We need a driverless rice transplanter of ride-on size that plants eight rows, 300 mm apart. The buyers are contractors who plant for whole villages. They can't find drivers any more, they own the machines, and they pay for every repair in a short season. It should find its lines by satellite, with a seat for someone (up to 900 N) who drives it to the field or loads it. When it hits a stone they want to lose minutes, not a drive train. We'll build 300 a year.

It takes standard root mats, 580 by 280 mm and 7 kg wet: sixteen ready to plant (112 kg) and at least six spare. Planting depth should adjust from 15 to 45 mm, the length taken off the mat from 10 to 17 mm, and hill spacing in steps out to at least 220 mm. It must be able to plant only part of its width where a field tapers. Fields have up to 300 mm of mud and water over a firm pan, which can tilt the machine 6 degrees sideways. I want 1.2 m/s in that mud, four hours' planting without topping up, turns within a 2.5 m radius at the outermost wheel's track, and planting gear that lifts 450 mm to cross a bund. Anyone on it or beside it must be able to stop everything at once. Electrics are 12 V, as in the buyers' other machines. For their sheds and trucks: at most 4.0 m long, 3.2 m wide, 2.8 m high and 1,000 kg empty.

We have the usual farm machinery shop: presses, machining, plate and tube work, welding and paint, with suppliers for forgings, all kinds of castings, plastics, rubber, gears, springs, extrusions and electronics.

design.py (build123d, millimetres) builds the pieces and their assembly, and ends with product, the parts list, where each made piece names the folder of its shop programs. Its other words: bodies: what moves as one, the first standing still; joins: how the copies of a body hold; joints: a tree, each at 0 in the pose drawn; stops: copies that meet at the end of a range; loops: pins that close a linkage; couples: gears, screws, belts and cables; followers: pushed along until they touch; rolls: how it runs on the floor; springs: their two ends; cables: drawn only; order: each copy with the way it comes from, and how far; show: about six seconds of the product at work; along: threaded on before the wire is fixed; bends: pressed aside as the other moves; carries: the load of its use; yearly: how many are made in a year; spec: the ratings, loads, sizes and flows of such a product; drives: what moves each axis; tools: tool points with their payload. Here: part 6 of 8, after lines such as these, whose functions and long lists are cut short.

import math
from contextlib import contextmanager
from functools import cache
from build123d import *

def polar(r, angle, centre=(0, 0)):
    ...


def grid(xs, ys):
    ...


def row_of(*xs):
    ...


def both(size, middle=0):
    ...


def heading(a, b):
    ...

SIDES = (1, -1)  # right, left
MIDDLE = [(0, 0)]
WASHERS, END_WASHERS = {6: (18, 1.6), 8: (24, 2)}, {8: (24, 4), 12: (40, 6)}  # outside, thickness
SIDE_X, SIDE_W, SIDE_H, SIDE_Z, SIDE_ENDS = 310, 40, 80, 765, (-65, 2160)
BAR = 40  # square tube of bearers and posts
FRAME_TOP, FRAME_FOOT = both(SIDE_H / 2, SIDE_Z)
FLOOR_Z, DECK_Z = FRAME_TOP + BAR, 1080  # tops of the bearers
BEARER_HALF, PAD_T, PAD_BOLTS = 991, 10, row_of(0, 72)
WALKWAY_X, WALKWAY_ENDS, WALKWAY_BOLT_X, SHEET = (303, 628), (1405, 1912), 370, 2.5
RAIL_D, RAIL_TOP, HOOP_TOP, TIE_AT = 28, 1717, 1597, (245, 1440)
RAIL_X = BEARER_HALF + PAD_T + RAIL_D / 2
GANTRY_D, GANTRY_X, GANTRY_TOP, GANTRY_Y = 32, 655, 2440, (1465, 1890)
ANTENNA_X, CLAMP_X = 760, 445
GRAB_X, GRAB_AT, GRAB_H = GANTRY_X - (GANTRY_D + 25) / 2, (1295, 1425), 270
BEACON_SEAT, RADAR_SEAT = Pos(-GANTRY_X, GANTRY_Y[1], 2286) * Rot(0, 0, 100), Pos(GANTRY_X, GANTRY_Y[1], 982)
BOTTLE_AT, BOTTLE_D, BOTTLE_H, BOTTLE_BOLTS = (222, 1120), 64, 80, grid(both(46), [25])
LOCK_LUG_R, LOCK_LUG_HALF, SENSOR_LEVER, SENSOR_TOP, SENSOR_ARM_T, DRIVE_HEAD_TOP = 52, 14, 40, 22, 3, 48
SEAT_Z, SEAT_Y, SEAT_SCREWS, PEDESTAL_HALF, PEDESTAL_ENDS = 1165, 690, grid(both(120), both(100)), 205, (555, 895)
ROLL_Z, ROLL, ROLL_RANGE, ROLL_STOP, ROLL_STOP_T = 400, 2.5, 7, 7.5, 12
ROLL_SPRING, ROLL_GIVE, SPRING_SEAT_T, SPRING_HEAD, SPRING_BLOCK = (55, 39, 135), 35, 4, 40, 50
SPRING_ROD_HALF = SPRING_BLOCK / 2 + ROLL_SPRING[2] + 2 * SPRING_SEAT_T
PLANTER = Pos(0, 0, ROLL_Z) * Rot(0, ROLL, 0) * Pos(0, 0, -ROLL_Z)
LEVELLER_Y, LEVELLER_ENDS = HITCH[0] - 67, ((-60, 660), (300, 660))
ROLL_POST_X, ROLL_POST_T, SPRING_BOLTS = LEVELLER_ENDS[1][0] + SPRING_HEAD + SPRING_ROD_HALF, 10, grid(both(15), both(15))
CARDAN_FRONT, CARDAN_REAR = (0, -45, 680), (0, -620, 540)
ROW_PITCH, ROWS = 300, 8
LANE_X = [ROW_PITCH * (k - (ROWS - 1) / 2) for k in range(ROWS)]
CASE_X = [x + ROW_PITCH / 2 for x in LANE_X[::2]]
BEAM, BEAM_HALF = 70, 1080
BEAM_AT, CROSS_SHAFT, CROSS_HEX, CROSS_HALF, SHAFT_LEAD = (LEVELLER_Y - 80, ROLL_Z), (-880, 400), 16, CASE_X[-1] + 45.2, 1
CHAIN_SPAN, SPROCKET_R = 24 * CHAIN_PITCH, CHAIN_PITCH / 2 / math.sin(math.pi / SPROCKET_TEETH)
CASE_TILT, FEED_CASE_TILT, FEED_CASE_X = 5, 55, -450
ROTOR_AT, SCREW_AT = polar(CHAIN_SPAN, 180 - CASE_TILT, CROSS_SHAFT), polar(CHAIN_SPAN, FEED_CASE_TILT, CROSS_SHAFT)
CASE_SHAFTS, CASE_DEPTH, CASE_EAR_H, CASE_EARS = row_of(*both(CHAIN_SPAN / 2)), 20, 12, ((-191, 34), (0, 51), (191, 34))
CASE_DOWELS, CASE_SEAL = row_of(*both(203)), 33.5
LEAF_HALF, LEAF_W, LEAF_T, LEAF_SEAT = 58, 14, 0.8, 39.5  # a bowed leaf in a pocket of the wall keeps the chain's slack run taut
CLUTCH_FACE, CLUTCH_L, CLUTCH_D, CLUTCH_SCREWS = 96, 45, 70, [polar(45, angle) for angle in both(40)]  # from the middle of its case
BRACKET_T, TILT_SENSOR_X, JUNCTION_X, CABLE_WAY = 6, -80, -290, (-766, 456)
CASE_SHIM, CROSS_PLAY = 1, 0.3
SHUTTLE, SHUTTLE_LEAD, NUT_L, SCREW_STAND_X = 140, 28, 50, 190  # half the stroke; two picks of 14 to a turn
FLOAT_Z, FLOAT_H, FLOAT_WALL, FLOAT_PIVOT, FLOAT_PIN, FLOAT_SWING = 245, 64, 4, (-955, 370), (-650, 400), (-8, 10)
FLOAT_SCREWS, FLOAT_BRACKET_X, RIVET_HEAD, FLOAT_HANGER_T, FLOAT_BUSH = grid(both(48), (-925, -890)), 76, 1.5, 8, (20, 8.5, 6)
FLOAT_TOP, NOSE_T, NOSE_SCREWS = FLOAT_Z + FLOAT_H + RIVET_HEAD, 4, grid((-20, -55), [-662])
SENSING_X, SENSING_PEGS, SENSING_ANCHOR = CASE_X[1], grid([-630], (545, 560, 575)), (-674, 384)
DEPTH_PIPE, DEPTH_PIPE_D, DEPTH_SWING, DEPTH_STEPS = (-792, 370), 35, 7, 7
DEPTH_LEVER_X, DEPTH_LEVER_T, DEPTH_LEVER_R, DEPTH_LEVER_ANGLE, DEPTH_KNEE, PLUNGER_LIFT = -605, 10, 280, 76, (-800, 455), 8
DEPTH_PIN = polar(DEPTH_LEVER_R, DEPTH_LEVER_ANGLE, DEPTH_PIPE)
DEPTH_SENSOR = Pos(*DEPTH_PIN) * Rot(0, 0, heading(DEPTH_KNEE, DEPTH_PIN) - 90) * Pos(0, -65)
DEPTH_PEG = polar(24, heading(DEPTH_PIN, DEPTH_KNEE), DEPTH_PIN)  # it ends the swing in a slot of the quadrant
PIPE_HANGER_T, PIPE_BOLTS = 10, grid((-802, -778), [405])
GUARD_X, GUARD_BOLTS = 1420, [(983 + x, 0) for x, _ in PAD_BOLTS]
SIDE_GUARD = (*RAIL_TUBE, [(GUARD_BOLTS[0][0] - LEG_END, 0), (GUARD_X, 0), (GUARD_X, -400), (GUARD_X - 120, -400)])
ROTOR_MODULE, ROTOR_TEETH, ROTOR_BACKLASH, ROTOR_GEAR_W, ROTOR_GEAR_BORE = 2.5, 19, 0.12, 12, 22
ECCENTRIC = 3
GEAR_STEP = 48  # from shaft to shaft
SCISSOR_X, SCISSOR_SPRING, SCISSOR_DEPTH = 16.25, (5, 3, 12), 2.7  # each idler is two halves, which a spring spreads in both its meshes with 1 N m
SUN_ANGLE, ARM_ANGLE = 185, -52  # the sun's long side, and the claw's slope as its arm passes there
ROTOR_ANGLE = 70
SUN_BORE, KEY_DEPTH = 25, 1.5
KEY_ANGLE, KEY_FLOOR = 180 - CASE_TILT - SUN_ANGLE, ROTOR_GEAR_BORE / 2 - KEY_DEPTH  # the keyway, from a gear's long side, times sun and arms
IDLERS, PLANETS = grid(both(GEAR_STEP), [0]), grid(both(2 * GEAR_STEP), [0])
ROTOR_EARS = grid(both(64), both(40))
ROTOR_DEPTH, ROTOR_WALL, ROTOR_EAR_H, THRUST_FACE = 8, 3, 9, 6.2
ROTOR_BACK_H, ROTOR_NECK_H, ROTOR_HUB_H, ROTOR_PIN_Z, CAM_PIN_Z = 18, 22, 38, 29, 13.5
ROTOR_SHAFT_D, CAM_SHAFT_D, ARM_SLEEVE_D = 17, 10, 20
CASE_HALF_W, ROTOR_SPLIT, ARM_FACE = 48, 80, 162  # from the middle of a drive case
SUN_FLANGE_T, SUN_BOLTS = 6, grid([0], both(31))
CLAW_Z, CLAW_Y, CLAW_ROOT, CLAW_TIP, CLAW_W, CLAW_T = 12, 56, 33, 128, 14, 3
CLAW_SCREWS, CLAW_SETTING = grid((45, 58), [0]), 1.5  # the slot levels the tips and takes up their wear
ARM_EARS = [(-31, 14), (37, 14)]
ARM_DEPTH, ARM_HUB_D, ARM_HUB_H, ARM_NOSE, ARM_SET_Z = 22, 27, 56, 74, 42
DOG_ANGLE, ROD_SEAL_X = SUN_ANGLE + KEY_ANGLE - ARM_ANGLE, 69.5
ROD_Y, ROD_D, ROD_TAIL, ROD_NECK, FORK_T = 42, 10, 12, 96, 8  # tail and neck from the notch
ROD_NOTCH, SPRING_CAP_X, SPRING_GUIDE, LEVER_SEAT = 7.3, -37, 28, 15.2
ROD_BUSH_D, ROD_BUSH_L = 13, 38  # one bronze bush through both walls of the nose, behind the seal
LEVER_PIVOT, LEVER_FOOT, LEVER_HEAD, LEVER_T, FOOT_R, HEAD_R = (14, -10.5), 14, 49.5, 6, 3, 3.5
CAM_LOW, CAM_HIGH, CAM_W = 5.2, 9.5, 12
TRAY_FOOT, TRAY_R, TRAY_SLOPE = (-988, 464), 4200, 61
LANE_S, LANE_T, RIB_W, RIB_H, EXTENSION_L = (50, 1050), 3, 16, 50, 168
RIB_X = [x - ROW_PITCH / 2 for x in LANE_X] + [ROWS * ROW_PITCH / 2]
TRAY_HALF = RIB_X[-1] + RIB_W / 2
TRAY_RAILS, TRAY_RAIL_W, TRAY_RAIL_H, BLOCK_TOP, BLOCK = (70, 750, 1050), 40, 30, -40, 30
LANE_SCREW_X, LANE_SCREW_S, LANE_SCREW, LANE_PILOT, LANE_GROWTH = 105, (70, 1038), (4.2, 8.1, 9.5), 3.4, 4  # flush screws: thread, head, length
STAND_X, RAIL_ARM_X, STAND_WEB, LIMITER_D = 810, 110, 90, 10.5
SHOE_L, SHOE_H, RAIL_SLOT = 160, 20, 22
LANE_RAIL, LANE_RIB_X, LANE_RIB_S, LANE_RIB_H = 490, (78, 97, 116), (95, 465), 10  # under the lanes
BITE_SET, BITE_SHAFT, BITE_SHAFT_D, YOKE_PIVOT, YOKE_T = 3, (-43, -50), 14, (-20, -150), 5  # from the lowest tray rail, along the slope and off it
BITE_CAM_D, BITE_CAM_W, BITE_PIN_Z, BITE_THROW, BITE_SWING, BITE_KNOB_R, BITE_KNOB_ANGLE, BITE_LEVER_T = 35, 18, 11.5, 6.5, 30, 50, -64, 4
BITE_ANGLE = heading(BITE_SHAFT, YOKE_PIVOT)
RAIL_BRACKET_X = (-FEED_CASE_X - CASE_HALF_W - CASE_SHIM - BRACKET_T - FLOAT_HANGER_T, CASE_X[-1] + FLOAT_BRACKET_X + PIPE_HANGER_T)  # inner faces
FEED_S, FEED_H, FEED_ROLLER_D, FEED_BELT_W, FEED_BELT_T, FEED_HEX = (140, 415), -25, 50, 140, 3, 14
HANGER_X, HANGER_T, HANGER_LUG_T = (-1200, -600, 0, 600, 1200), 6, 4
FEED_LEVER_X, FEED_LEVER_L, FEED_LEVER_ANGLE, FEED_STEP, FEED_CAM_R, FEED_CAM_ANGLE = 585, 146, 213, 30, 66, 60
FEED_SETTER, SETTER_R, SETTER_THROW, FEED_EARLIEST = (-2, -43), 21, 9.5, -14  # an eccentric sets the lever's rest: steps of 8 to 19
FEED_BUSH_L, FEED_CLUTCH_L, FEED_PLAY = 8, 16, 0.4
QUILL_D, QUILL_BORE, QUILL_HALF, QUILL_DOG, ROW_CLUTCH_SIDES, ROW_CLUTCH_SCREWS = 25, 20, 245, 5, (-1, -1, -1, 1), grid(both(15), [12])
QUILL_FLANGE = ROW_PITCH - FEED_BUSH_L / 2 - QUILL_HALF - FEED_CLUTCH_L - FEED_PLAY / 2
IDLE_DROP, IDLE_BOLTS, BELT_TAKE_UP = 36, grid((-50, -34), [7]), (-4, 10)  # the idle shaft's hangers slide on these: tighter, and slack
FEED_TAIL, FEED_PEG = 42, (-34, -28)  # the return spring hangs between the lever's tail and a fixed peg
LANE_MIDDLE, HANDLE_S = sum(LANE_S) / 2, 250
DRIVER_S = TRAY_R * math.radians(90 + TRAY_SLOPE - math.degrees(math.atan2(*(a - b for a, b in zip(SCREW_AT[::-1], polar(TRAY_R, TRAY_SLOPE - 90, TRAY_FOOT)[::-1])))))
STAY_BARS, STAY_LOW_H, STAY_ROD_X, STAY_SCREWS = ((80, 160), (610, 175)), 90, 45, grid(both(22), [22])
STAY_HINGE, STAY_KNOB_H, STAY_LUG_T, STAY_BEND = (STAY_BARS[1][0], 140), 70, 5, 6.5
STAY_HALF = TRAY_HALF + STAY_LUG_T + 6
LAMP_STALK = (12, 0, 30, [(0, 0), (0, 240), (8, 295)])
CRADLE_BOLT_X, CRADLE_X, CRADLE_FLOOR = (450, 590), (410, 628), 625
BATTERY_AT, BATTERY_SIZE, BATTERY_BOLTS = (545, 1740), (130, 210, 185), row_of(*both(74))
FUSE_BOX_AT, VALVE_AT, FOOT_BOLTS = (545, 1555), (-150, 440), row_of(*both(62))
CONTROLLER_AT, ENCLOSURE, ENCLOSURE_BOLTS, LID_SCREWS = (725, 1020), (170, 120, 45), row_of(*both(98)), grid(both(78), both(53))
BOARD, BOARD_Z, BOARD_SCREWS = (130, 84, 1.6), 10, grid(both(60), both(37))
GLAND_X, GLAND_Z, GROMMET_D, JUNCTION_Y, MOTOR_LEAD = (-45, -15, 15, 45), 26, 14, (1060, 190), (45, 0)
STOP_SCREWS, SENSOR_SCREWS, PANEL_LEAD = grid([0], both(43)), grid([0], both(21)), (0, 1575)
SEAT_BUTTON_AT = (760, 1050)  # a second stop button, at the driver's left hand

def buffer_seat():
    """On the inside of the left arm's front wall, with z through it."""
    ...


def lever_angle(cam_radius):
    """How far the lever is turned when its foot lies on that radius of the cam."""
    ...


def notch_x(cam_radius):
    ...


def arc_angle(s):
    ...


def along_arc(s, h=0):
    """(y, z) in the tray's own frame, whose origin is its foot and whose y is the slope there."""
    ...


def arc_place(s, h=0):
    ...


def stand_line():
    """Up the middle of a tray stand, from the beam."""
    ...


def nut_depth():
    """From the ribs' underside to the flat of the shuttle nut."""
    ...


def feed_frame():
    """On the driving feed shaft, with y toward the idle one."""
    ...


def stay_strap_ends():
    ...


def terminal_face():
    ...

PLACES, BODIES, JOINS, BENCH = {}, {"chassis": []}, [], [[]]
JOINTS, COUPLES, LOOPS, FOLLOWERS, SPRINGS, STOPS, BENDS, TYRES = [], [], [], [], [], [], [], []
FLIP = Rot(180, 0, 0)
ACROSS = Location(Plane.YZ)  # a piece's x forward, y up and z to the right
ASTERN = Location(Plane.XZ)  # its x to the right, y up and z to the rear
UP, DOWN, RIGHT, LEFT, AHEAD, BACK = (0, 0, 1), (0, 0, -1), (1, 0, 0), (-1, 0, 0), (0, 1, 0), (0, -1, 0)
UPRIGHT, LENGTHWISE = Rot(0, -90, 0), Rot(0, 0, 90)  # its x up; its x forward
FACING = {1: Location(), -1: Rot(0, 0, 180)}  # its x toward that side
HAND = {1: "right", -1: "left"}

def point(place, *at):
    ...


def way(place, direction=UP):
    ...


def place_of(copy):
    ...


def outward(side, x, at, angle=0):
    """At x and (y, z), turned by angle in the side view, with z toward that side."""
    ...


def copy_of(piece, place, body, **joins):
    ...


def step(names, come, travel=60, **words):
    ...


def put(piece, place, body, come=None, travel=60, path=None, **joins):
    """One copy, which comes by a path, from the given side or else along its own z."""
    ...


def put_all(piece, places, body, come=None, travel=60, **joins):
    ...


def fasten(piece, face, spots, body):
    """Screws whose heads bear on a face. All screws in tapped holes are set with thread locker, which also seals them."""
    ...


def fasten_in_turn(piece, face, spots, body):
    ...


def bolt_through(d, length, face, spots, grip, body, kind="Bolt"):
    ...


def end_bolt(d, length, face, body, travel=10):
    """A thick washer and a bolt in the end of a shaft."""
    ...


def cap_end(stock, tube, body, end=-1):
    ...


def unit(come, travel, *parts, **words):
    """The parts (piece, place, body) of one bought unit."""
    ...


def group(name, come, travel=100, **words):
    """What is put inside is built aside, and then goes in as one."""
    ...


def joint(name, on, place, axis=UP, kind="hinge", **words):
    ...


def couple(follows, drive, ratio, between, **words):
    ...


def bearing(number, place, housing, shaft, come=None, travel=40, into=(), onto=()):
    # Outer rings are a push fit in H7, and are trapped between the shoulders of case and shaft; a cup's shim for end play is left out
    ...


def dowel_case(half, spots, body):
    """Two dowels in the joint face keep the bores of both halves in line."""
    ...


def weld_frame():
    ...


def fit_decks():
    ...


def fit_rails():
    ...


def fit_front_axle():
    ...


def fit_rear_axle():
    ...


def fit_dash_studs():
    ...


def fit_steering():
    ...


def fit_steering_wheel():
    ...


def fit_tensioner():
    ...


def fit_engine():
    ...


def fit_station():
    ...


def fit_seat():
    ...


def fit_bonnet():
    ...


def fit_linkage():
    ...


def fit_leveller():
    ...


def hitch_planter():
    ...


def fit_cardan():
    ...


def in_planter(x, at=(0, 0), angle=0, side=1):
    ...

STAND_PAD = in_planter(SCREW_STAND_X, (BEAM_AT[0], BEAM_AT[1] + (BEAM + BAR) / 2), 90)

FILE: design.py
FLOAT_SENSOR = in_planter(SENSING_X + 1 - FLOAT_BRACKET_X + FLOAT_HANGER_T, FLOAT_PIVOT, 90)
LEVER_SENSOR = in_planter(DEPTH_LEVER_X) * DEPTH_SENSOR * FLIP


def inward_of(x):
    return 1 if x < 0 else -1


def on_spring_rod(x, side=1):
    return in_planter(ROLL_POST_X + x, (LEVELLER_Y, LEVELLER_ENDS[1][1]), side=side)

def fit_roll_springs():
    body, near, far = "spring rod", SPRING_BLOCK / 2 + SPRING_SEAT_T, SPRING_ROD_HALF - SPRING_SEAT_T
    with group("roll spring unit", AHEAD):
        guide = put("Spring block", on_spring_rod(-SPRING_BLOCK / 2), "planter")
        for s in SIDES:
            put("Link bush", on_spring_rod(0, s), "planter", travel=30, press=guide)
        put("Spring rod", on_spring_rod(0), body, way(PLANTER, LEFT), SPRING_ROD_HALF + 30)
        for s in SIDES:
            inner = put("Spring seat", on_spring_rod(s * SPRING_BLOCK / 2, s), "planter", travel=145)
            spring = put("Roll spring", on_spring_rod(s * near, s), "planter", travel=141)
            outer = put("Spring seat", on_spring_rod(s * SPRING_ROD_HALF, -s), body, way(PLANTER, (s, 0, 0)), 56)
            SPRINGS.append({"copy": spring, "from": ["planter", point(on_spring_rod(s * near))], "to": [body, point(on_spring_rod(s * far))]})
            STOPS.append({"joint": body, "at": -s * ROLL_GIVE, "between": [outer, inner]})
        end_bolt(12, 25, on_spring_rod(SPRING_ROD_HALF), body)  # the springs are held short in a clamp meanwhile
        put("Spring head", PLANTER * Pos(LEVELLER_ENDS[1][0], LEVELLER_Y, LEVELLER_ENDS[1][1]), body, way(PLANTER, LEFT), 20)
        fasten("Screw M8x25", on_spring_rod(-SPRING_ROD_HALF - 12, -1), MIDDLE, body)
    fasten("Screw M8x25", PLANTER * Pos(ROLL_POST_X, BEAM_AT[0] + BEAM / 2, LEVELLER_ENDS[1][1]) * ASTERN, SPRING_BOLTS, "planter")
    joint(body, "planter", on_spring_rod(0), kind="slide", range=[-ROLL_GIVE, ROLL_GIVE])


def weld_beam():
    beam = put("Planter beam", PLANTER * Pos(0, *BEAM_AT), "planter")
    front = PLANTER * Pos(0, BEAM_AT[0] + BEAM / 2, ROLL_Z)
    put("Roll spindle", front * Rot(-90, 0, 0), "planter", travel=80, weld=beam)
    put_all("Case bracket", [in_planter(x + u, CROSS_SHAFT) for x in (*CASE_X, 0, FEED_CASE_X) for u in both(CASE_HALF_W + CASE_SHIM + BRACKET_T / 2, -BRACKET_T / 2)], "planter", BACK, weld=beam)
    put_all("Clutch bracket", [in_planter(x + inward_of(x) * (CLUTCH_FACE - BRACKET_T / 2) - BRACKET_T / 2, CROSS_SHAFT) for x in CASE_X], "planter", BACK, weld=beam)
    put_all("Rail bracket", [in_planter(s * (x + FLOAT_HANGER_T / 2) - FLOAT_HANGER_T / 2) for s in SIDES for x in RAIL_BRACKET_X], "planter", BACK, weld=beam)
    put_all("Nose lug", [in_planter(x + NOSE_T + 1) for x in CASE_X], "planter", AHEAD, weld=beam)
    put("Depth quadrant", in_planter(DEPTH_LEVER_X + DEPTH_LEVER_T + 1), "planter", UP, weld=beam)
    put("Roll post", front * Pos(ROLL_POST_X, ROLL_POST_T, 0) * ASTERN, "planter", AHEAD, weld=beam)
    put("Rail pad", STAND_PAD * Pos(0, 0, -PAD_T), "planter", UP, weld=beam)
    for piece, half, levels in (("Tray stand", STAND_X, TRAY_RAILS[:2]), ("Rail arm", RAIL_ARM_X, TRAY_RAILS[:1])):
        for x in both(half):
            stand = put(piece, in_planter(x - 4), "planter", UP, weld=beam)
            for s in levels:
                put("Rail block", on_tray(x, s, BLOCK_TOP), "planter", weld=stand)
            if half == STAND_X:
                web = PLANTER * Pos(x, *stand_line()[0]) * Rot(heading(*stand_line()), 0, 0) * Rot(0, 90 + 90 * inward_of(x), 0) * Pos(4, 0, -2)
                put("Stand web", web, "planter", way(web, RIGHT), weld=[stand, beam])


def bolt_to_brackets(x, tilt):
    for s in SIDES:
        put("Case shim", in_planter(x + s * CASE_HALF_W, CROSS_SHAFT, tilt, s), "planter", BACK, 85)
        face = in_planter(x + s * (CASE_HALF_W + CASE_SHIM + BRACKET_T), CROSS_SHAFT, tilt, s)
        beside_stand = x == -s * CASE_X[-1]
        for at in SUN_BOLTS[::-s]:
            path = [way(face, (0, 0, 20)), way(PLANTER, (0, 0, 25 - s * at[1])), (0, -130, 0), way(PLANTER, (0, 0, 300))]
            put("Bolt M8x16", face * Pos(*at), "planter", travel=25, path=path * beside_stand)


def build_drive_case(x, tilt, near_piece, far_piece, body, far_angle, inward=1, guarded=False):
    """A chain case from the cross shaft to a second shaft."""
    middle, far = polar(CHAIN_SPAN / 2, tilt, CROSS_SHAFT), polar(CHAIN_SPAN, tilt, CROSS_SHAFT)
    halves = [in_planter(x, middle, tilt + 180, s) for s in SIDES]
    across, sprockets, rings = way(halves[0]), [], []
    cases = [put("Drive case", halves[1], "planter")]
    dowel_case(cases[0], CASE_DOWELS, "planter")
    with group(f"{body} chain set", across, 130):
        for piece, place, owner in ((near_piece, in_planter(x, CROSS_SHAFT, 0, inward), "planting"), (far_piece, in_planter(x, far, far_angle), body)):
            shaft = put(piece, place, owner)
            keyed = piece != "Clutch sleeve"
            if keyed:
                put("Key 8x5x22", place * Pos(0, -10) * ASTERN, owner, travel=10)
            sprockets.append(put("Sprocket" if keyed else "Clutch sprocket", place, owner, travel=140))
            for turn in (Location(), FLIP)[::inward if owner == "planting" else 1]:
                rings.append(bearing(6005, place * turn * Pos(0, 0, CASE_DEPTH), "planter", owner, travel=100, onto=shaft)[0])
        chain = step([copy_of("Chain", halves[0] * Pos(0, 0, -8), "planter")], None, in_place="wound")[0]
    put("Tension leaf", halves[0] * Location(Plane((0, -LEAF_SEAT, 0), x_dir=UP, z_dir=AHEAD)), "planter", across, 30)
    cases.insert(0, put("Drive case", halves[0], "planter", travel=130))
    JOINS.extend([ring, case, "press"] for ring, case in zip(rings, 2 * cases))
    fasten("Screw M6x20", halves[1] * Pos(0, 0, CASE_EAR_H), CASE_EARS, "planter")
    fasten("Screw M6x20", halves[0] * Pos(0, 0, CASE_EAR_H), CASE_EARS[guarded:], "planter")
    if guarded:
        ear = halves[0] * Pos(*CASE_EARS[0], CASE_EAR_H)
        put("Case guard", ear * Rot(0, 0, -90), "planter")
        fasten("Screw M6x25", ear * Pos(0, 0, 2), MIDDLE, "planter")
    for half, case in zip(halves, cases):
        put_all("Seal 25x40x7", [half * Pos(*at, CASE_SEAL) for at in CASE_SHAFTS], "planter", travel=90, press=case)
    joint(body, "planter", in_planter(x, far), DOWN)
    couple(body, "planting", None, sprockets[::-1], belt=chain)


def fit_planter_drive():
    centre, inlet = in_planter(0, CROSS_SHAFT), PLANTER * Pos(0, CROSS_SHAFT[0], CARDAN_REAR[2]) * Rot(-90, 0, 0)
    lay = centre * Rot(0, 0, FEED_CASE_TILT) * Rot(0, 90, 0)
    _, feed, middle, out = unit(BACK, 200, ("Planter gearbox", centre, "planter"), ("Planter input", inlet, "planter input"), ("Planter layshaft", lay, "layshaft"),
                                ("Planter output", centre, "planting"))
    bolt_to_brackets(0, -CASE_TILT)
    joint("planting", "planter", centre, DOWN)
    joint("layshaft", "planter", lay * Pos(0, 0, 80))
    joint("planter input", "planter", inlet * Pos(0, 0, 130))
    couple("layshaft", "planter input", 1, (middle, feed), unit=True)
    couple("planting", "layshaft", 1, (out, middle), unit=True)
    with group("feed case", None, path=[way(PLANTER, (0, 0, 0.1)), way(PLANTER, (0, -150, 60))]):
        build_drive_case(FEED_CASE_X, FEED_CASE_TILT, "Drive sleeve", "Drive sleeve", "shuttle screw", 0)
    bolt_to_brackets(FEED_CASE_X, FEED_CASE_TILT)
    screw, nut = unit(way(centre), 70, ("Shuttle screw", in_planter(0, SCREW_AT), "shuttle screw"), ("Shuttle nut", in_planter(0, SCREW_AT, tray_slope(DRIVER_S)), "tray"))
    stand = put("Screw stand", in_planter(SCREW_STAND_X), "planter", travel=20)
    fasten("Bolt M8x20", STAND_PAD * Pos(0, 0, 10), PAD_BOLTS, "planter")
    put("Screw bush", in_planter(SCREW_STAND_X, SCREW_AT), "planter", travel=20, press=stand)
    joint("tray", "planter", on_tray(0, TRAY_RAILS[0], -25), RIGHT, "slide", range=[-SHUTTLE, SHUTTLE])
    couple("tray", "shuttle screw", SHUTTLE_LEAD / 360, (nut, screw), unit=True)  # one stroke; the crossed groove turns it back at each end
    for k, x in enumerate(CASE_X):
        body, inward = f"rotor shaft {k + 1}", inward_of(x)
        with group(f"planting unit {k + 1}", BACK, 150):
            build_drive_case(x, 180 - CASE_TILT, "Clutch sleeve", "Rotor shaft", body, ROTOR_ANGLE, inward, guarded=abs(x) == CASE_X[-1])
            for row, s in ((2 * k + 1, -1), (2 * k + 2, 1)):
                fit_rotor(row, body, PLANTER * Pos(x, *ROTOR_AT), s)
        bolt_to_brackets(x, -CASE_TILT)
        clutch = in_planter(x, CROSS_SHAFT, 0, inward)  # it stands closed; opened or overloaded, it stops this pair of rows and takes up again in time
        unit(way(clutch), 58, ("Unit clutch", clutch, "planter"), ("Clutch hub", clutch, "planting"), ("Clutch quill", clutch, "planting"))
        put_all("Bolt M6x16", [clutch * Pos(*at, CLUTCH_FACE + 5) for at in CLUTCH_SCREWS], "planter")
    cams = [in_planter(x, CROSS_SHAFT, FEED_CAM_ANGLE) for x in both(SHUTTLE, FEED_LEVER_X)]
    put_all("Feed cam", [cam * Pos(0, 0, -6) for cam in cams], "planting", DOWN)
    put("Cross shaft", centre, "planting", travel=2 * BEAM_HALF)
    for s in SIDES:
        end_bolt(8, 16, in_planter(s * CROSS_HALF, CROSS_SHAFT, 0, s), "planting")
    put_all("Set screw M6x8", [cam * Pos(0, CROSS_HEX / 2 + 8) * Rot(-90, 0, 0) for cam in cams], "planting", travel=12)


def fit_pivot(face, body):
    """A bush that a bolt clamps to a face, under a large washer."""
    bush = put("Float bush", face, body, travel=10)
    put("Washer M8", face * Pos(0, 0, FLOAT_BUSH[2]), body, path=[way(face, (0, 0, 3)), way(PLANTER, (0, 0, 200))])
    put("Bolt M8x16", face * Pos(0, 0, FLOAT_BUSH[2] + WASHERS[8][1]), body, travel=17)
    return bush


def fit_depth_pipe():
    body, end = "depth lever", RAIL_BRACKET_X[1] + FLOAT_HANGER_T
    with group("depth pipe set", None, path=[way(PLANTER, (0, 0, -45)), way(PLANTER, (0, -130, -320))]):
        pipe = put("Depth pipe", in_planter(-end, DEPTH_PIPE), body)
        put("Depth lever", in_planter(DEPTH_LEVER_X), body, way(PLANTER, LEFT), 420, weld=pipe)
        put_all("Float arm", [in_planter(x + u) for x in CASE_X for u in (FLOAT_BRACKET_X - 1 - FLOAT_HANGER_T, 1 - FLOAT_BRACKET_X)], body, BACK, weld=pipe)
        for s in SIDES:
            put("Float hanger", in_planter(s * (RAIL_BRACKET_X[1] - PIPE_HANGER_T / 2) - PIPE_HANGER_T / 2), "planter", way(PLANTER, (s, 0, 0)), 30)
        unit(way(FLOAT_SENSOR), 20, ("Angle sensor", FLOAT_SENSOR, body), ("Sensor lever", FLOAT_SENSOR, "float 2"))  # it trims the lift valve
        fasten("Screw M5x10", FLOAT_SENSOR * Pos(0, 0, 5), SENSOR_SCREWS, body)
    for s in SIDES:
        put_all("Bolt M8x16", [in_planter(s * end, at, side=s) for at in PIPE_BOLTS], "planter", travel=18)
    screw_on("Tilt sensor", LEVER_SENSOR, body)  # it tells the controller the depth, by which the float's reading is corrected
    face = in_planter(DEPTH_LEVER_X, DEPTH_PIN, side=-1)
    pair = unit(way(face), 20, ("Plunger body", face, body), ("Plunger pin", face, "depth plunger"))
    joint(body, "planter", in_planter(RAIL_BRACKET_X[1], DEPTH_PIPE), range=[-DEPTH_SWING, DEPTH_SWING], after={"depth plunger": PLUNGER_LIFT}, holds_by=[pair[1], "Depth quadrant-1"])
    joint("depth plunger", body, face, kind="slide", range=[0, PLUNGER_LIFT], holds_by=pair)  # its own spring holds it in
    peg = put("Dowel 6x20", in_planter(DEPTH_LEVER_X, DEPTH_PEG), body, way(face), 20, press="Depth lever-1")
    STOPS.extend({"joint": body, "at": at, "between": [peg, "Depth quadrant-1"]} for at in both(DEPTH_SWING))


def fit_sensing_spring(body, bracket):
    ends, tips = (SENSING_ANCHOR, SENSING_PEGS[1]), SENSING_X + 25
    put("Spring peg", in_planter(tips, ends[0], side=-1), "planter", way(PLANTER, RIGHT), 10, press="Nose lug-2")
    put("Long peg", in_planter(tips, ends[1], side=-1), body, way(PLANTER, RIGHT), 10, press=bracket)
    line = in_planter(tips - 3.5, ends[0], heading(*ends)) * Rot(0, 90, 0)
    spring = put("Sensing spring", line * Pos(0, 0, 3), "planter", way(PLANTER, RIGHT), 20)
    SPRINGS.append({"copy": spring, "from": ["planter", point(line, 0, 0, 3)], "to": [body, point(line, 0, 0, math.dist(*ends) - 3)]})


def fit_floats():
    fit_depth_pipe()
    for k, x in enumerate(CASE_X):
        body, top, sensing = f"float {k + 1}", PLANTER * Pos(x, 0, FLOAT_TOP), x == SENSING_X
        with group(body + " set", way(top, DOWN), 240):
            hollow = put("Float", PLANTER * Pos(x, 0, FLOAT_Z), body)
            put_all("Rivet nut", [top * Pos(*at, -RIVET_HEAD) for at in FLOAT_SCREWS + NOSE_SCREWS], body, crimp=hollow)
            if sensing:
                with group("bracket with fork", way(top)):
                    bracket = put("Float bracket", top * LENGTHWISE, body)
                    put("Sensor fork", FLOAT_SENSOR * Pos(FLOAT_TOP + 3 - FLOAT_PIVOT[1], 0, SENSOR_TOP + 6) * Rot(0, 0, -90), body, way(top), weld=bracket)
            else:
                put("Float bracket", top * LENGTHWISE, body)
            fasten("Bolt M6x20", top * Pos(0, 0, 3), FLOAT_SCREWS, body)
            nose = put("Sensing bracket" if sensing else "Nose bracket", PLANTER * Pos(x, 0, 0) * LENGTHWISE, body)
            fasten("Bolt M6x20", top * Pos(0, 0, NOSE_T), NOSE_SCREWS, body)
        pivots = [(in_planter(x + s * (FLOAT_BRACKET_X - 1), FLOAT_PIVOT, side=s), "depth lever") for s in SIDES]
        *_, pin = (fit_pivot(*pivot) for pivot in (*pivots, (in_planter(x + NOSE_T + 1, FLOAT_PIN, side=-1), "planter")))
        if sensing:
            fit_sensing_spring(body, nose)
        joint(body, "depth lever", in_planter(x, FLOAT_PIVOT), range=list(FLOAT_SWING), holds_by="load")
        STOPS.extend({"joint": body, "at": end, "between": [nose, pin]} for end in FLOAT_SWING)


def fit_side_guards():
    for s in SIDES:
        level = PLANTER * Pos(0, BEAM_AT[0], BEAM_AT[1] + (BEAM + RAIL_D) / 2)
        with group(f"{HAND[s]} side guard", way(level)):
            guard = put("Side guard", level * Rot(0, 90 - 90 * s, 0), "planter")
            put("Rail plug", level * FACING[s] * Pos(*GUARD_BOLTS[0]) * Rot(0, 90, 0), "planter", way(level, (-s, 0, 0)), 110, weld=guard)
            cap_end(SIDE_GUARD, guard, "planter")
        for at in GUARD_BOLTS:
            put("Beam spacer", level * FACING[s] * Pos(*at, 4 - BEAM - RAIL_D / 2), "planter", way(level, (s, 0, 0)), 120)
            bolt_through(8, 110, level * FACING[s] * Pos(0, 0, RAIL_D / 2), [at], BEAM + RAIL_D, "planter")


def rolled(angle):
    """How far an eccentric gear turns its mate while its own long side turns by angle from the line of centres."""
    mate = angle
    for _ in range(30):
        skew = heading(polar(ECCENTRIC, angle), polar(ECCENTRIC, -mate, (GEAR_STEP, 0)))
        mate = angle - 2 * skew
    return mate


def fit_arm(name, rotor_body, frame, side, cam, cocked):
    """frame: at the lid's face, x along the claw, y toward it, z to the machine's right."""
    lever_body, rod_body = name + " lever", name + " rod"
    case, lid = (frame * FLIP, frame) if side > 0 else (frame, frame * Pos(0, 0, -3))
    middle = frame * Pos(0, 0, -side * CLAW_Z)
    along = middle * Pos(0, ROD_Y) * Rot(0, 90, 0)
    out, cam_radius = way(case, DOWN), CAM_HIGH if cocked else CAM_LOW
    notch, pivot = notch_x(cam_radius), middle * Pos(*LEVER_PIVOT) * Rot(0, 0, lever_angle(cam_radius))
    with group(name, out, 60):
        arm = put(f"{HAND[side].title()} arm", case, name)
        put("Rod bush", along * Pos(0, 0, ROD_SEAL_X), name, travel=ROD_BUSH_L + 10, press=arm)
        put("Seal 10x14x3", along * Pos(0, 0, ROD_SEAL_X), name, travel=10, press=arm)
        root, through = ([x, -side * y, z] for x, y, z in (point(buffer_seat()), way(buffer_seat())))
        wall = case * Location(Plane(root, z_dir=through))
        buffer = put("Lever buffer", wall, name, path=[way(wall, (0, 0, -8)), way(case, (0, 0, -30))])
        with group(rod_body, way(along)):
            push = put("Push rod", along * Pos(0, 0, notch), rod_body)
            put("Push fork", along * Pos(0, 0, notch + ROD_NECK), rod_body, travel=12, solder=push)  # silver-brazed by induction, which leaves the rest of the rod hard
        lever = put("Push lever", pivot * Pos(0, 0, -LEVER_T / 2), lever_body, out, 30)
        put("Lever pin", case * Pos(LEVER_PIVOT[0], -side * LEVER_PIVOT[1]), name, out, 30, press=arm)
        spring = put("Cocked spring" if cocked else "Released spring", along * Pos(0, 0, SPRING_CAP_X), name, way(along, DOWN))
        put("Set screw M12x12", along * Pos(0, 0, SPRING_CAP_X - 12) * FLIP, name, travel=15)
        put("Arm lid", lid, name, out, 10)
        fasten("Screw M5x12", case * Pos(0, 0, -3) * FLIP, [(x, side * y) for x, y in ARM_EARS], name)
        claw = middle * Pos(0, CLAW_Y) * Rot(-90, 0, 0)
        put("Claw", claw, name, travel=10)
        fasten("Screw M5x10", claw * Pos(0, 0, CLAW_T), CLAW_SCREWS, name)
    put("Dog screw", frame * Rot(0, 0, DOG_ANGLE) * Pos(ARM_SLEEVE_D / 2 + 7, 0, -side * ARM_SET_Z) * Rot(0, 90, 0), name, travel=12)
    joint(name, rotor_body, frame)
    joint(lever_body, name, pivot, range=[-20, 1] if cocked else [-1, 20])
    joint(rod_body, name, along * Pos(0, 0, 50), kind="slide", range=[-1, 17] if cocked else [-17, 1])
    FOLLOWERS.append({"joint": lever_body, "between": [lever, cam], "toward": -1})
    BENDS.append([buffer, lever])
    couple(rod_body, lever_body, -math.radians(LEVER_HEAD), (push, lever))
    SPRINGS.append({"copy": spring, "from": [name, point(along, 0, 0, SPRING_CAP_X)], "to": [rod_body, point(along, 0, 0, notch - ROD_TAIL)]})


def fit_rotor(row, body, axle, side):
    """axle: on the rotor shaft in the middle of its drive case, with the planter's axes."""
    def level(u, at=(0, 0), angle=ROTOR_ANGLE):
        return axle * outward(side, side * u, at, angle)

    def gear_place(at, angle):
        return axle * outward(1, side * ROTOR_SPLIT, at, angle)

    def fit_key(gear, bore, owner):
        key = gear * Rot(0, 0, KEY_ANGLE) * Pos(bore / 2 - KEY_DEPTH, 0) * ACROSS
        put("Key 3x3x10", key, owner, path=[way(key, (0, 0, 4)), way(split, (0, 0, 60))])

    split, out = level(ROTOR_SPLIT), way(level(0))
    flange = put("Sun flange", level(CASE_HALF_W, angle=-CASE_TILT), "planter", travel=80)
    fasten("Bolt M8x16", level(CASE_HALF_W + SUN_FLANGE_T, angle=-CASE_TILT), SUN_BOLTS, "planter")
    with group(f"rotor {row}", out):
        back = put("Rotor back", split * FLIP, body)
        put("Seal 25x35x7", split * FLIP * Pos(0, 0, ROTOR_BACK_H - 7), body, press=back)
        put_all("Idler pin", [split * Pos(*at) for at in IDLERS], body, press=back)
    sun_at = gear_place((0, 0), SUN_ANGLE)
    fit_key(sun_at, SUN_BORE, "planter")
    sun = put("Sun gear", sun_at, "planter", out, press=flange)
    arms = []
    for letter, angle in zip("ab", (ROTOR_ANGLE, ROTOR_ANGLE + 180)):
        idler_body, arm_body = f"idler {row}{letter}", f"arm {row}{letter}"
        idler_turn = rolled(angle - SUN_ANGLE)
        planet_angle = angle - rolled(idler_turn)
        idler_at, planet_at = gear_place(polar(GEAR_STEP, angle), angle + idler_turn), gear_place(polar(2 * GEAR_STEP, angle), planet_angle)
        with group(idler_body, out):  # its halves stand in line, as they are held to go into mesh
            idler = put("Idler half", idler_at * FLIP, idler_body)
            put("Scissor spring", idler_at * Pos(SCISSOR_X, SCISSOR_SPRING[2] / 2) * ASTERN, idler_body, way(idler_at), 10)
            put("Idler half", idler_at, idler_body, travel=10)
        with group(f"planet {row}{letter}", out, 30):
            carrier = put("Planet sleeve", level(ROTOR_SPLIT, polar(2 * GEAR_STEP, angle), planet_angle + KEY_ANGLE), arm_body)
            fit_key(planet_at, ROTOR_GEAR_BORE, arm_body)
            planet = put("Rotor gear", planet_at, arm_body, way(split, DOWN), press=carrier)
        joint(idler_body, body, idler_at)
        FOLLOWERS.extend([{"joint": idler_body, "between": [idler, sun], "pushed": True}, {"joint": arm_body, "between": [planet, idler], "pushed": True}])
        arms.append((arm_body, angle, carrier, planet_angle - SUN_ANGLE + ARM_ANGLE))
    with group(f"rotor cover {row}", out, 70):
        cover = put("Rotor cover", split, body)
        for arm_body, angle, carrier, _ in arms:
            bearing(6804, level(ROTOR_SPLIT + 6.5, polar(2 * GEAR_STEP, angle)), body, arm_body, way(split, DOWN), into=cover, onto=carrier)
        put_all("Seal 20x30x7", [split * Pos(*at, ROTOR_NECK_H - 7) for at in PLANETS], body, press=cover)
    fasten("Screw M5x16", split * Pos(0, 0, ROTOR_EAR_H), ROTOR_EARS, body)
    put("Dowel 6x32", split * Pos(0, 0, ROTOR_PIN_Z) * Rot(-90 * side, 0, 0) * Pos(0, 0, -16), body, travel=35, press=cover)
    for arm_body, angle, _, slope in arms:
        fixed = level(ROTOR_SPLIT, polar(2 * GEAR_STEP, angle), angle)
        cam = put(f"{HAND[side].title()} cam", fixed, body, travel=85, press=back)
        put("Spring pin", fixed * Pos(0, 8, -CAM_PIN_Z) * Rot(90, 0, 0), body, travel=20, press=back)
        fit_arm(arm_body, body, axle * outward(1, side * ARM_FACE, polar(2 * GEAR_STEP, angle), slope), side, cam, cocked=angle < 180)


TRAY = PLANTER * Pos(0, *TRAY_FOOT) * Rot(TRAY_SLOPE, 0, 0)


def on_tray(x, s, h=0):
    return TRAY * Pos(x, 0, 0) * arc_place(s, h)


def tray_slope(s):
    return TRAY_SLOPE - arc_angle(s)


def fit_feed_lever(hub, body):
    """At each end of the tray's stroke a cam throws the lever, whose clutch takes the belts one step further."""
    place = on_tray(FEED_LEVER_X, FEED_S[0], FEED_H) * ACROSS
    pegs, turned = (FEED_PEG, polar(FEED_TAIL, FEED_LEVER_ANGLE + 90)), place * Rot(0, 0, FEED_LEVER_ANGLE)
    put("Spring peg", place * Pos(*FEED_PEG, 4), "tray", travel=20, press="Feed stop-1")
    with group("feed lever", None, path=[way(place, move) for move in ((170, -20, 0), (0, 0, -30), (0, 300, 0))]):
        clutch = put("Feed clutch", hub, body)
        lever = put("Feed lever", turned * Pos(0, 0, -3), body, press=clutch)
    peg = put("Dowel 6x32", turned * Pos(0, FEED_TAIL, -3), body, travel=25, press=lever)
    line = place * Pos(*FEED_PEG, 7.5) * Rot(0, 0, heading(*pegs)) * Rot(0, 90, 0)
    spring = put("Feed spring", line * Pos(0, 0, 3), "tray", way(line, BACK), 20)
    SPRINGS.append({"copy": spring, "from": ["tray", point(line, 0, 0, 3)], "to": [body, point(line, 0, 0, math.dist(*pegs) - 3)]})
    FOLLOWERS.append({"joint": body, "between": [lever, "Feed cam-1"], "toward": -1})  # the second cam does the same at the other end
    reach = math.dist(FEED_SETTER, pegs[1])
    turn = heading(FEED_SETTER, pegs[1]) - math.degrees(math.acos((reach**2 + SETTER_THROW**2 - (SETTER_R + 3) ** 2) / (2 * reach * SETTER_THROW)))
    face = place * Pos(*FEED_SETTER, HANGER_X[3] + HANGER_T / 2 - FEED_LEVER_X) * Rot(0, 0, turn)
    setter = put("Feed setter", face, "tray", travel=20)
    fasten("Screw M5x10", face * Pos(0, 0, 4), MIDDLE, "tray")
    STOPS.extend({"joint": body, "at": end, "between": [peg, other]} for end, other in ((0, setter), (FEED_STEP, "Feed stop-1")))


def stack_feed_shaft(body, idle):
    """The shaft takes up its bushes, clutches, quills and spacers one by one as it is pushed through the hangers. Gives a roller of each quill."""
    def at(x, side=1):
        return on_tray(x, FEED_S[idle], FEED_H) * FACING[side] * ACROSS

    under_ribs = [list(on_tray(0, FEED_S[1], FEED_H - 5).position - on_tray(0, FEED_S[0] + 50, FEED_H - 5).position),
                  way(on_tray(0, FEED_S[1]), (0, 0, 5 - IDLE_DROP)), way(TRAY, (2500, 0, 0))]
    put_all("Feed bush", [at(x) for x in HANGER_X], body, travel=30)
    if not idle:
        for x, s in zip(CASE_X, ROW_CLUTCH_SIDES):
            hanger = at(x + s * ROW_PITCH, -s)  # the clutch stands closed
            unit(way(hanger), 30, ("Row clutch", hanger, "tray"), ("Row clutch hub", hanger, body), ("Row clutch dog", hanger, body))
            for spot in ROW_CLUTCH_SCREWS:
                head = hanger * Pos(*spot, -HANGER_T / 2) * Rot(0, 180, 0)
                put("Screw M4x16", head, "tray", path=[way(head, (0, 0, 24)), way(head, (0, 150, 0))])
    rollers = []
    for k, (x, s) in enumerate(zip(CASE_X, ROW_CLUTCH_SIDES)):
        owner, free_ends = (f"idle rollers {k + 1}", SIDES) if idle else (body, [-s])
        off_hub = [way(at(0), move) for move in ((0, 0, -15 * s), (0, -5, 0), (50, 0, 0), (0, 0, 30 * s))]
        with group(f"{body} quill {k + 1}", None, path=[way(TRAY, (0, 0, -60))] if idle else off_hub + under_ribs):
            quill = put("Roller quill", at(x, s), owner)
            for side in SIDES[::-1]:
                rollers.append(put("Feed roller", at(x + side * (ROW_PITCH - FEED_BELT_W) / 2, side), owner, travel=200, weld=quill))
            for side in free_ends:
                put("Quill bush", at(x + side * QUILL_HALF, side), body, travel=25)
        for side in free_ends:
            if idle or side < 0 or x + ROW_PITCH != HANGER_X[3]:  # there the feed lever takes its place
                put("Short spacer", at(x + side * (QUILL_HALF + QUILL_FLANGE), side), body, path=[way(at(0), move) for move in ((0, -26, 0), (60, 0, -20 * side), (0, 200, 0))])
    if not idle:
        fit_feed_lever(at(HANGER_X[3] - FEED_BUSH_L / 2 - FEED_CLUTCH_L), body)
    put("Feed shaft", at(0), body, way(TRAY, RIGHT), 2 * TRAY_HALF)
    for s in SIDES:
        end_bolt(8, 16, at(s * (HANGER_X[-1] + FEED_BUSH_L / 2), s), body)
    joint(body, "tray", at(0), **({} if idle else {"range": [0, FEED_STEP]}))
    return rollers[::2]


def fit_mat_feed():
    """The belts hang slack on the driving rollers. The idle shaft is built on the bench, passed through them, and drawn up the slots of its hangers."""
    frame, _ = feed_frame()
    driving = stack_feed_shaft("mat feed", False)
    level = on_tray(0, FEED_S[1], FEED_H)
    with group("idle shaft set", None, path=[way(on_tray(0, FEED_S[1]), (0, 0, -IDLE_DROP)), way(TRAY, (2500, 0, 0))]):
        put_all("Idle hanger", [level * Pos(x - HANGER_T / 2, 0) * ACROSS for x in HANGER_X], "tray")
        idle = stack_feed_shaft("idle shaft", True)
    for x in HANGER_X:
        s = -inward_of(x)
        bolt_through(6, 20, level * outward(s, x + s * HANGER_T / 2, (0, 0)), [(u, s * v) for u, v in IDLE_BOLTS], HANGER_T + HANGER_LUG_T, "tray")
    belts = step([copy_of("Feed belt", TRAY * frame * outward(1, x - FEED_BELT_W / 2, (0, 0)), "tray") for x in LANE_X], None, in_place="wound")
    for k, x in enumerate(CASE_X):
        joint(f"idle rollers {k + 1}", "tray", level * Pos(x, 0), RIGHT)
        couple(f"idle rollers {k + 1}", "mat feed", None, (idle[k], driving[k]), belt=belts[2 * k])  # both belts drive, and go on with their rollers

def fit_mat_stay():
    (foot, _), (head, _), body, out = *STAY_BARS, "mat stay", way(on_tray(0, HANDLE_S))
    for s in SIDES:
        put("Tray cheek", TRAY * outward(1, s * (TRAY_HALF + 1.5) - 1.5, (0, 0)), "tray", way(TRAY, (s, 0, 0)))
        cheek = on_tray(s * (TRAY_HALF + 3), foot) * FACING[s] * ACROSS
        put("Stay lug", cheek, "tray")
        fasten("Tapping screw 4.8x16", cheek * Pos(0, 0, STAY_LUG_T), STAY_SCREWS, "tray")
    with group("comb with stay", out, 200):
        def uprights(piece, x, at, owner):
            return (put_all(piece, [on_tray(s * x - 1.5, at) * ACROSS for s in SIDES], owner)
                    + put_all("Stay post", [on_tray(post - 1.5, at) * ACROSS for post in HANGER_X[1:-1]], owner))

        def bar(at, owner, through):
            return put("Stay bar", on_tray(-STAY_HALF, *at) * ACROSS, owner, travel=2 * STAY_HALF, weld=through)

        fixed, free = uprights("Stay arm", TRAY_HALF + 4.5, head, "tray"), uprights("Stay latch", STAY_HALF - 1.5, foot, body)
        straps = put_all("Stay strap", [TRAY * outward(1, x - 2, (0, 0)) for x in both(ROW_PITCH - 6)], body)
        top = bar(STAY_BARS[1], "tray", fixed)
        bars = [bar(STAY_BARS[0], body, free), bar((foot, STAY_LOW_H), body, free + straps), bar(STAY_HINGE, body, straps)]
        put_all("Stay rod", [TRAY * outward(1, x + u, (0, 0)) for x in LANE_X for u in both(STAY_ROD_X)], body, way(on_tray(0, (foot + head) / 2), DOWN), 160, weld=bars)
        for s, arm, strap in zip(SIDES, fixed, straps):
            put("Stay handle", on_tray(s * ROW_PITCH - 4, HANDLE_S, RIB_H - LANE_T) * ACROSS, body, way(TRAY, (s, 0, 0)), 20, weld=strap)
            root = on_tray(s * (TRAY_HALF + 12), head, 60) * Rot(-45, 0, 0) * ACROSS
            stalk = put("Lamp stalk", root, "tray", way(TRAY, (s, 0, 0)), weld=arm)
            put("Sight wire", root * Pos(-8.5, 228) * Rot(0, 90 * s, 0), "tray", way(root, LEFT), 10, weld=stalk)
            LAMPS.append(root * Pos(*LAMP_STALK[3][-1]) * Rot(0, 0, heading(*LAMP_STALK[3][-2:]) - 90) * Rot(-90, 0, 0))
        comb = on_tray(0, *STAY_BARS[1]) * Rot(-14, 0, 0)
        put_all("Tine", [comb * Pos(x + u, 0, 6) for x in LANE_X for u in both(ROW_PITCH / 4)], "tray", weld=top)
    for s in SIDES:
        fasten("Tapping screw 4.8x16", on_tray(s * (TRAY_HALF + 6), head) * FACING[s] * ACROSS, STAY_SCREWS, "tray")
    knob, _ = (put("Lid knob", on_tray(s * STAY_HALF, foot, STAY_KNOB_H) * FACING[s] * ACROSS, "tray", travel=15) for s in SIDES)
    handle = on_tray(0, HANDLE_S, RIB_H - LANE_T + 180)
    put("Handle rod", handle * ACROSS, body, way(TRAY), 100)
    for s in SIDES:
        fasten("Screw M4x16", handle * outward(s, s * (ROW_PITCH + 4), (0, 0)), MIDDLE, body)
    low, hinge = stay_strap_ends()
    swing = (heading(hinge, low) - heading(hinge, along_arc(*STAY_BARS[1]))) % 360 - math.degrees(math.asin((9 + 4) / (STAY_BARS[1][1] - STAY_HINGE[1])))
    joint(body, "tray", on_tray(0, *STAY_HINGE), LEFT, range=[0, swing], holds_by=[knob, free[0]])
    STOPS.extend([{"joint": body, "at": 0, "between": [free[0], knob]}, {"joint": body, "at": swing, "between": [straps[0], top]}])


def fit_notched_rail():
    lowest, rail, shaft = on_tray(0, TRAY_RAILS[0]), "notched rail", "bite lever"
    stations, end = grid(SIDES, RAIL_BRACKET_X), RAIL_BRACKET_X[1] + FLOAT_HANGER_T
    with group("notched rail weldment", None, path=[way(lowest, (0, 60, 0)), way(lowest, (0, 0, 260))]):
        guide = put("Guide rail", lowest * Pos(0, BITE_SET), rail)
        put_all("Rail lip", [lowest * Pos(x, BITE_SET) for x in RIB_X], rail, weld=guide)
        put_all("Rail yoke", [lowest * outward(1, s * (x - 3) - YOKE_T / 2, (0, 0)) for s, x in stations], rail, way(lowest, DOWN), weld=guide)
    cams = [lowest * outward(-s, s * (x - 0.5), BITE_SHAFT, BITE_ANGLE) for s, x in stations]
    for (s, x), cam in zip(stations, cams):
        fit_pivot(lowest * outward(-s, s * x, YOKE_PIVOT), "planter")
        put("Bite cam", cam, shaft, path=[way(cam, (0, 0, 10)), way(lowest, (0, 0, -10)), way(lowest, (0, 200, 0))])
    with group("bite shaft weldment", way(lowest, RIGHT), 2 * BEAM_HALF):
        bar = put("Bite shaft", lowest * outward(1, 0, BITE_SHAFT, BITE_ANGLE), shaft)
        lever = put("Bite lever", lowest * outward(1, end, BITE_SHAFT, BITE_KNOB_ANGLE), shaft, weld=bar)
    for k, cam in enumerate(cams):
        put("Dowel 6x32", cam * Pos(BITE_THROW - 16, 0, BITE_PIN_Z) * ACROSS, shaft, travel=36, press=f"Bite cam-{k + 1}")
    knob = put("Lid knob", place_of(lever) * Pos(BITE_KNOB_R, 0, BITE_LEVER_T), "planter", travel=15)
    joint(shaft, "planter", lowest * outward(1, end, BITE_SHAFT), range=[-BITE_SWING, BITE_SWING], holds_by=[knob, lever])
    joint(rail, "planter", lowest * outward(1, RAIL_BRACKET_X[0] - 3, YOKE_PIVOT))
    LOOPS.append({"type": "slot", "between": [rail, shaft], "at": point(cams[0], BITE_THROW, 0, 2.5), "axis": way(lowest, RIGHT), "along": way(cams[0], RIGHT)})
    STOPS.extend({"joint": shaft, "at": at, "between": [lever, knob]} for at in both(BITE_SWING))


def fit_tray():
    lowest = on_tray(0, TRAY_RAILS[0])
    fit_notched_rail()
    for piece, s, xs in (("Slide shoe", TRAY_RAILS[0], both(STAND_X)), ("Floating shoe", TRAY_RAILS[0], both(RAIL_ARM_X)), ("Floating shoe", TRAY_RAILS[1], both(STAND_X))):
        put_all(piece, [on_tray(x, s, BLOCK_TOP) for x in xs], "planter")
        put_all("Limiter", [on_tray(x, s, BLOCK_TOP) for x in xs], "planter")
        fasten("Bolt M8x45", on_tray(0, s, BLOCK_TOP + SHOE_H), row_of(*xs), "planter")
    with group("tray frame", way(TRAY, RIGHT), 2500):
        rails = put_all("Tray rail", [on_tray(0, s, -LANE_T) for s in (*TRAY_RAILS, LANE_RAIL)], "tray")
        for x in RIB_X:
            rib = put("Outer rib" if abs(x) == RIB_X[-1] else "Tray rib", TRAY * Pos(x, 0, 0), "tray", weld=rails)
            if x in HANGER_X:
                put("Feed stop" if x == HANGER_X[3] else "Feed hanger", on_tray(x - HANGER_T / 2, FEED_S[0], FEED_H) * ACROSS, "tray", way(TRAY, DOWN), weld=rib)
                put("Hanger lug", on_tray(x + (inward_of(x) * (HANGER_T + HANGER_LUG_T) - HANGER_LUG_T) / 2, FEED_S[1], FEED_H) * ACROSS, "tray", way(TRAY, DOWN), weld=rib)
            if x == 0:
                put("Tray driver", on_tray(0, DRIVER_S, -LANE_T), "tray", way(TRAY, DOWN), weld=rib)
    fasten("Bolt M8x16", on_tray(0, DRIVER_S, 5 - LANE_T - nut_depth()), row_of(*both(14)), "tray")
    fit_mat_feed()
    put_all("Lane", [on_tray(x, LANE_MIDDLE) for x in LANE_X], "tray")
    put_all("Lane extension", [on_tray(x, TRAY_RAILS[2], -LANE_T) * Pos(0, 1) for x in LANE_X], "tray")
    screws = [x + u for x in LANE_X for u in both(LANE_SCREW_X)]
    put_all("Lane screw", [lowest * Pos(x, 0, -0.2) for x in screws], "tray", travel=15)
    put_all("Lane screw", [on_tray(0, TRAY_RAILS[2]) * Pos(*at, -0.2) for at in grid(screws, (10, LANE_SCREW_S[1] - TRAY_RAILS[2]))], "tray", travel=15)
    fit_mat_stay()


def load_seedlings():
    down_the_lane = {"turn": {"at": point(TRAY, 0, 0, -TRAY_R), "axis": way(TRAY, LEFT), "angle": arc_angle(LANE_S[1] - LANE_S[0]) * 0.8}, "path": [way(TRAY, (0, 0, 100))]}
    for k, x in enumerate(LANE_X):
        step([copy_of("Part lane" if k == 2 else "Full lane", TRAY * Pos(x, 0, 0), "tray", rests=f"Lane-{k + 1}")], None, **down_the_lane)
    for number in (1, 6, 7, 8):
        put("Spare mat", place_of(f"Shelf-{number}") * Pos(0, 0, 3), "chassis", travel=40, rests=f"Shelf-{number}")


LAMPS = []
BOTTLE = Pos(BOTTLE_AT[0], GANTRY_Y[0] - BAR / 2 - SHEET - BOTTLE_D / 2 - 2, BOTTLE_AT[1])
CONTROLLER = outward(1, PEDESTAL_HALF + SHEET, CONTROLLER_AT)
TERMINAL_ARM = Pos(GRAB_X - 12.5, GRAB_AT[0], GRAB_AT[1] + 155)
STOP_BOXES = [outward(s, s * (RAIL_X + RAIL_D / 2 + 4), TIE_AT) for s in SIDES]
SEAT_BUTTON = outward(-1, -PEDESTAL_HALF - SHEET, SEAT_BUTTON_AT)
JUNCTIONS = [*(outward(-1, SIDE_X - SIDE_W / 2, (y, SIDE_Z)) for y in JUNCTION_Y), PLANTER * Pos(JUNCTION_X, BEAM_AT[0], BEAM_AT[1] + BEAM / 2)]


def screw_on(piece, place, body):
    put(piece, place, body, travel=20)
    fasten_in_turn("Screw M5x10", place * Pos(0, 0, 5), SENSOR_SCREWS, body)


def fit_controller():
    put("Enclosure", CONTROLLER, "chassis")
    bolt_through(6, 16, CONTROLLER * Pos(0, 0, 5), ENCLOSURE_BOLTS, 5 + SHEET, "chassis")
    put("Controller board", CONTROLLER * Pos(0, 0, BOARD_Z), "chassis")
    fasten("Screw M3x8", CONTROLLER * Pos(0, 0, BOARD_Z + BOARD[2]), BOARD_SCREWS, "chassis")
    put("Enclosure lid", CONTROLLER * Pos(0, 0, ENCLOSURE[2]), "chassis")
    fasten("Screw M4x16", CONTROLLER * Pos(0, 0, ENCLOSURE[2] + 3), LID_SCREWS, "chassis")


def fit_supply():
    with group("battery box", DOWN):
        put("Battery cradle", Location(), "chassis")
        for piece, at, bolts in (("Battery", BATTERY_AT, BATTERY_BOLTS), ("Fuse box", FUSE_BOX_AT, FOOT_BOLTS)):
            put(piece, Pos(*at, CRADLE_FLOOR + SHEET), "chassis", RIGHT, 200)
            bolt_through(6, 16, Pos(*at, CRADLE_FLOOR + SHEET + 5), bolts, 5 + SHEET, "chassis")
    for s, y in zip(SIDES, GANTRY_Y):
        bolt_through(8, 55, Pos(0, y - s * BAR / 2, FLOOR_Z - BAR / 2) * Rot(90 * s, 0, 0), row_of(*CRADLE_BOLT_X), BAR + SHEET, "chassis")
    put("Lift valve", Pos(*VALVE_AT, FRAME_TOP), "chassis", BACK, 120)
    for at in FOOT_BOLTS:
        bolt_through(6, 100, Pos(*VALVE_AT, FRAME_TOP + 5), [at], SIDE_H + 5, "chassis")
    for place in JUNCTIONS[:2]:
        screw_on("Junction box", place, "chassis")


def fit_planter_electrics():
    screw_on("Tilt sensor", PLANTER * Pos(TILT_SENSOR_X, BEAM_AT[0], BEAM_AT[1] + BEAM / 2), "planter")
    screw_on("Output box", JUNCTIONS[2], "planter")


def fit_lamps():
    for k, place in enumerate(LAMPS):
        lamp, _ = unit(way(place), 30, ("Work lamp", place, "tray"), ("Lamp lens", place, "tray"))
        JOINS.append([lamp, f"Lamp stalk-{k + 1}", "clamp"])


def fit_guidance():
    bar = Pos(0, GANTRY_Y[1], GANTRY_TOP + GANTRY_D / 2)
    put_all("Antenna", [bar * Pos(x, 0, 20) for x in both(ANTENNA_X)], "chassis")
    put_all("Antenna bolt", [bar * Pos(x, 0, 0) * FLIP for x in both(ANTENNA_X)], "chassis")
    beacon = BEACON_SEAT * Pos(95, 0, 4)
    unit(AHEAD, 60, ("Beacon base", beacon, "chassis"), ("Beacon lens", beacon, "chassis"))
    put("Radar", RADAR_SEAT * Pos(95, 0, 4), "chassis", AHEAD)
    for bracket in (BEACON_SEAT, RADAR_SEAT):
        fasten("Bolt M6x16", bracket * Pos(95, 0) * FLIP, row_of(*both(40)), "chassis")
    unit(LEFT, 30, ("Terminal arm", TERMINAL_ARM, "chassis"), ("Terminal", TERMINAL_ARM * terminal_face(), "chassis"))
    fasten("Bolt M8x45", TERMINAL_ARM * Pos(25, 0, 0) * ACROSS, MIDDLE, "chassis")
    for s, place in zip(SIDES, STOP_BOXES):
        unit((s, 0, 0), 30, ("Stop box", place, "chassis"), ("Stop button", place, "chassis"))
        fasten("Screw M5x10", place * Pos(0, 0, 5), STOP_SCREWS, "chassis")


weld_frame()
fit_linkage()
fit_front_axle()
fit_rear_axle()
fit_tensioner()
fit_dash_studs()
fit_steering()
fit_engine()
fit_supply()
fit_station()
fit_seat()
fit_decks()
fit_bonnet()
fit_steering_wheel()
fit_rails()
fit_cardan()
fit_leveller()
with group("planter unit", BACK, 200):
    weld_beam()
    fit_planter_electrics()
    fit_planter_drive()
    fit_roll_springs()
    fit_floats()
    fit_tray()
    fit_side_guards()
    fit_lamps()
hitch_planter()
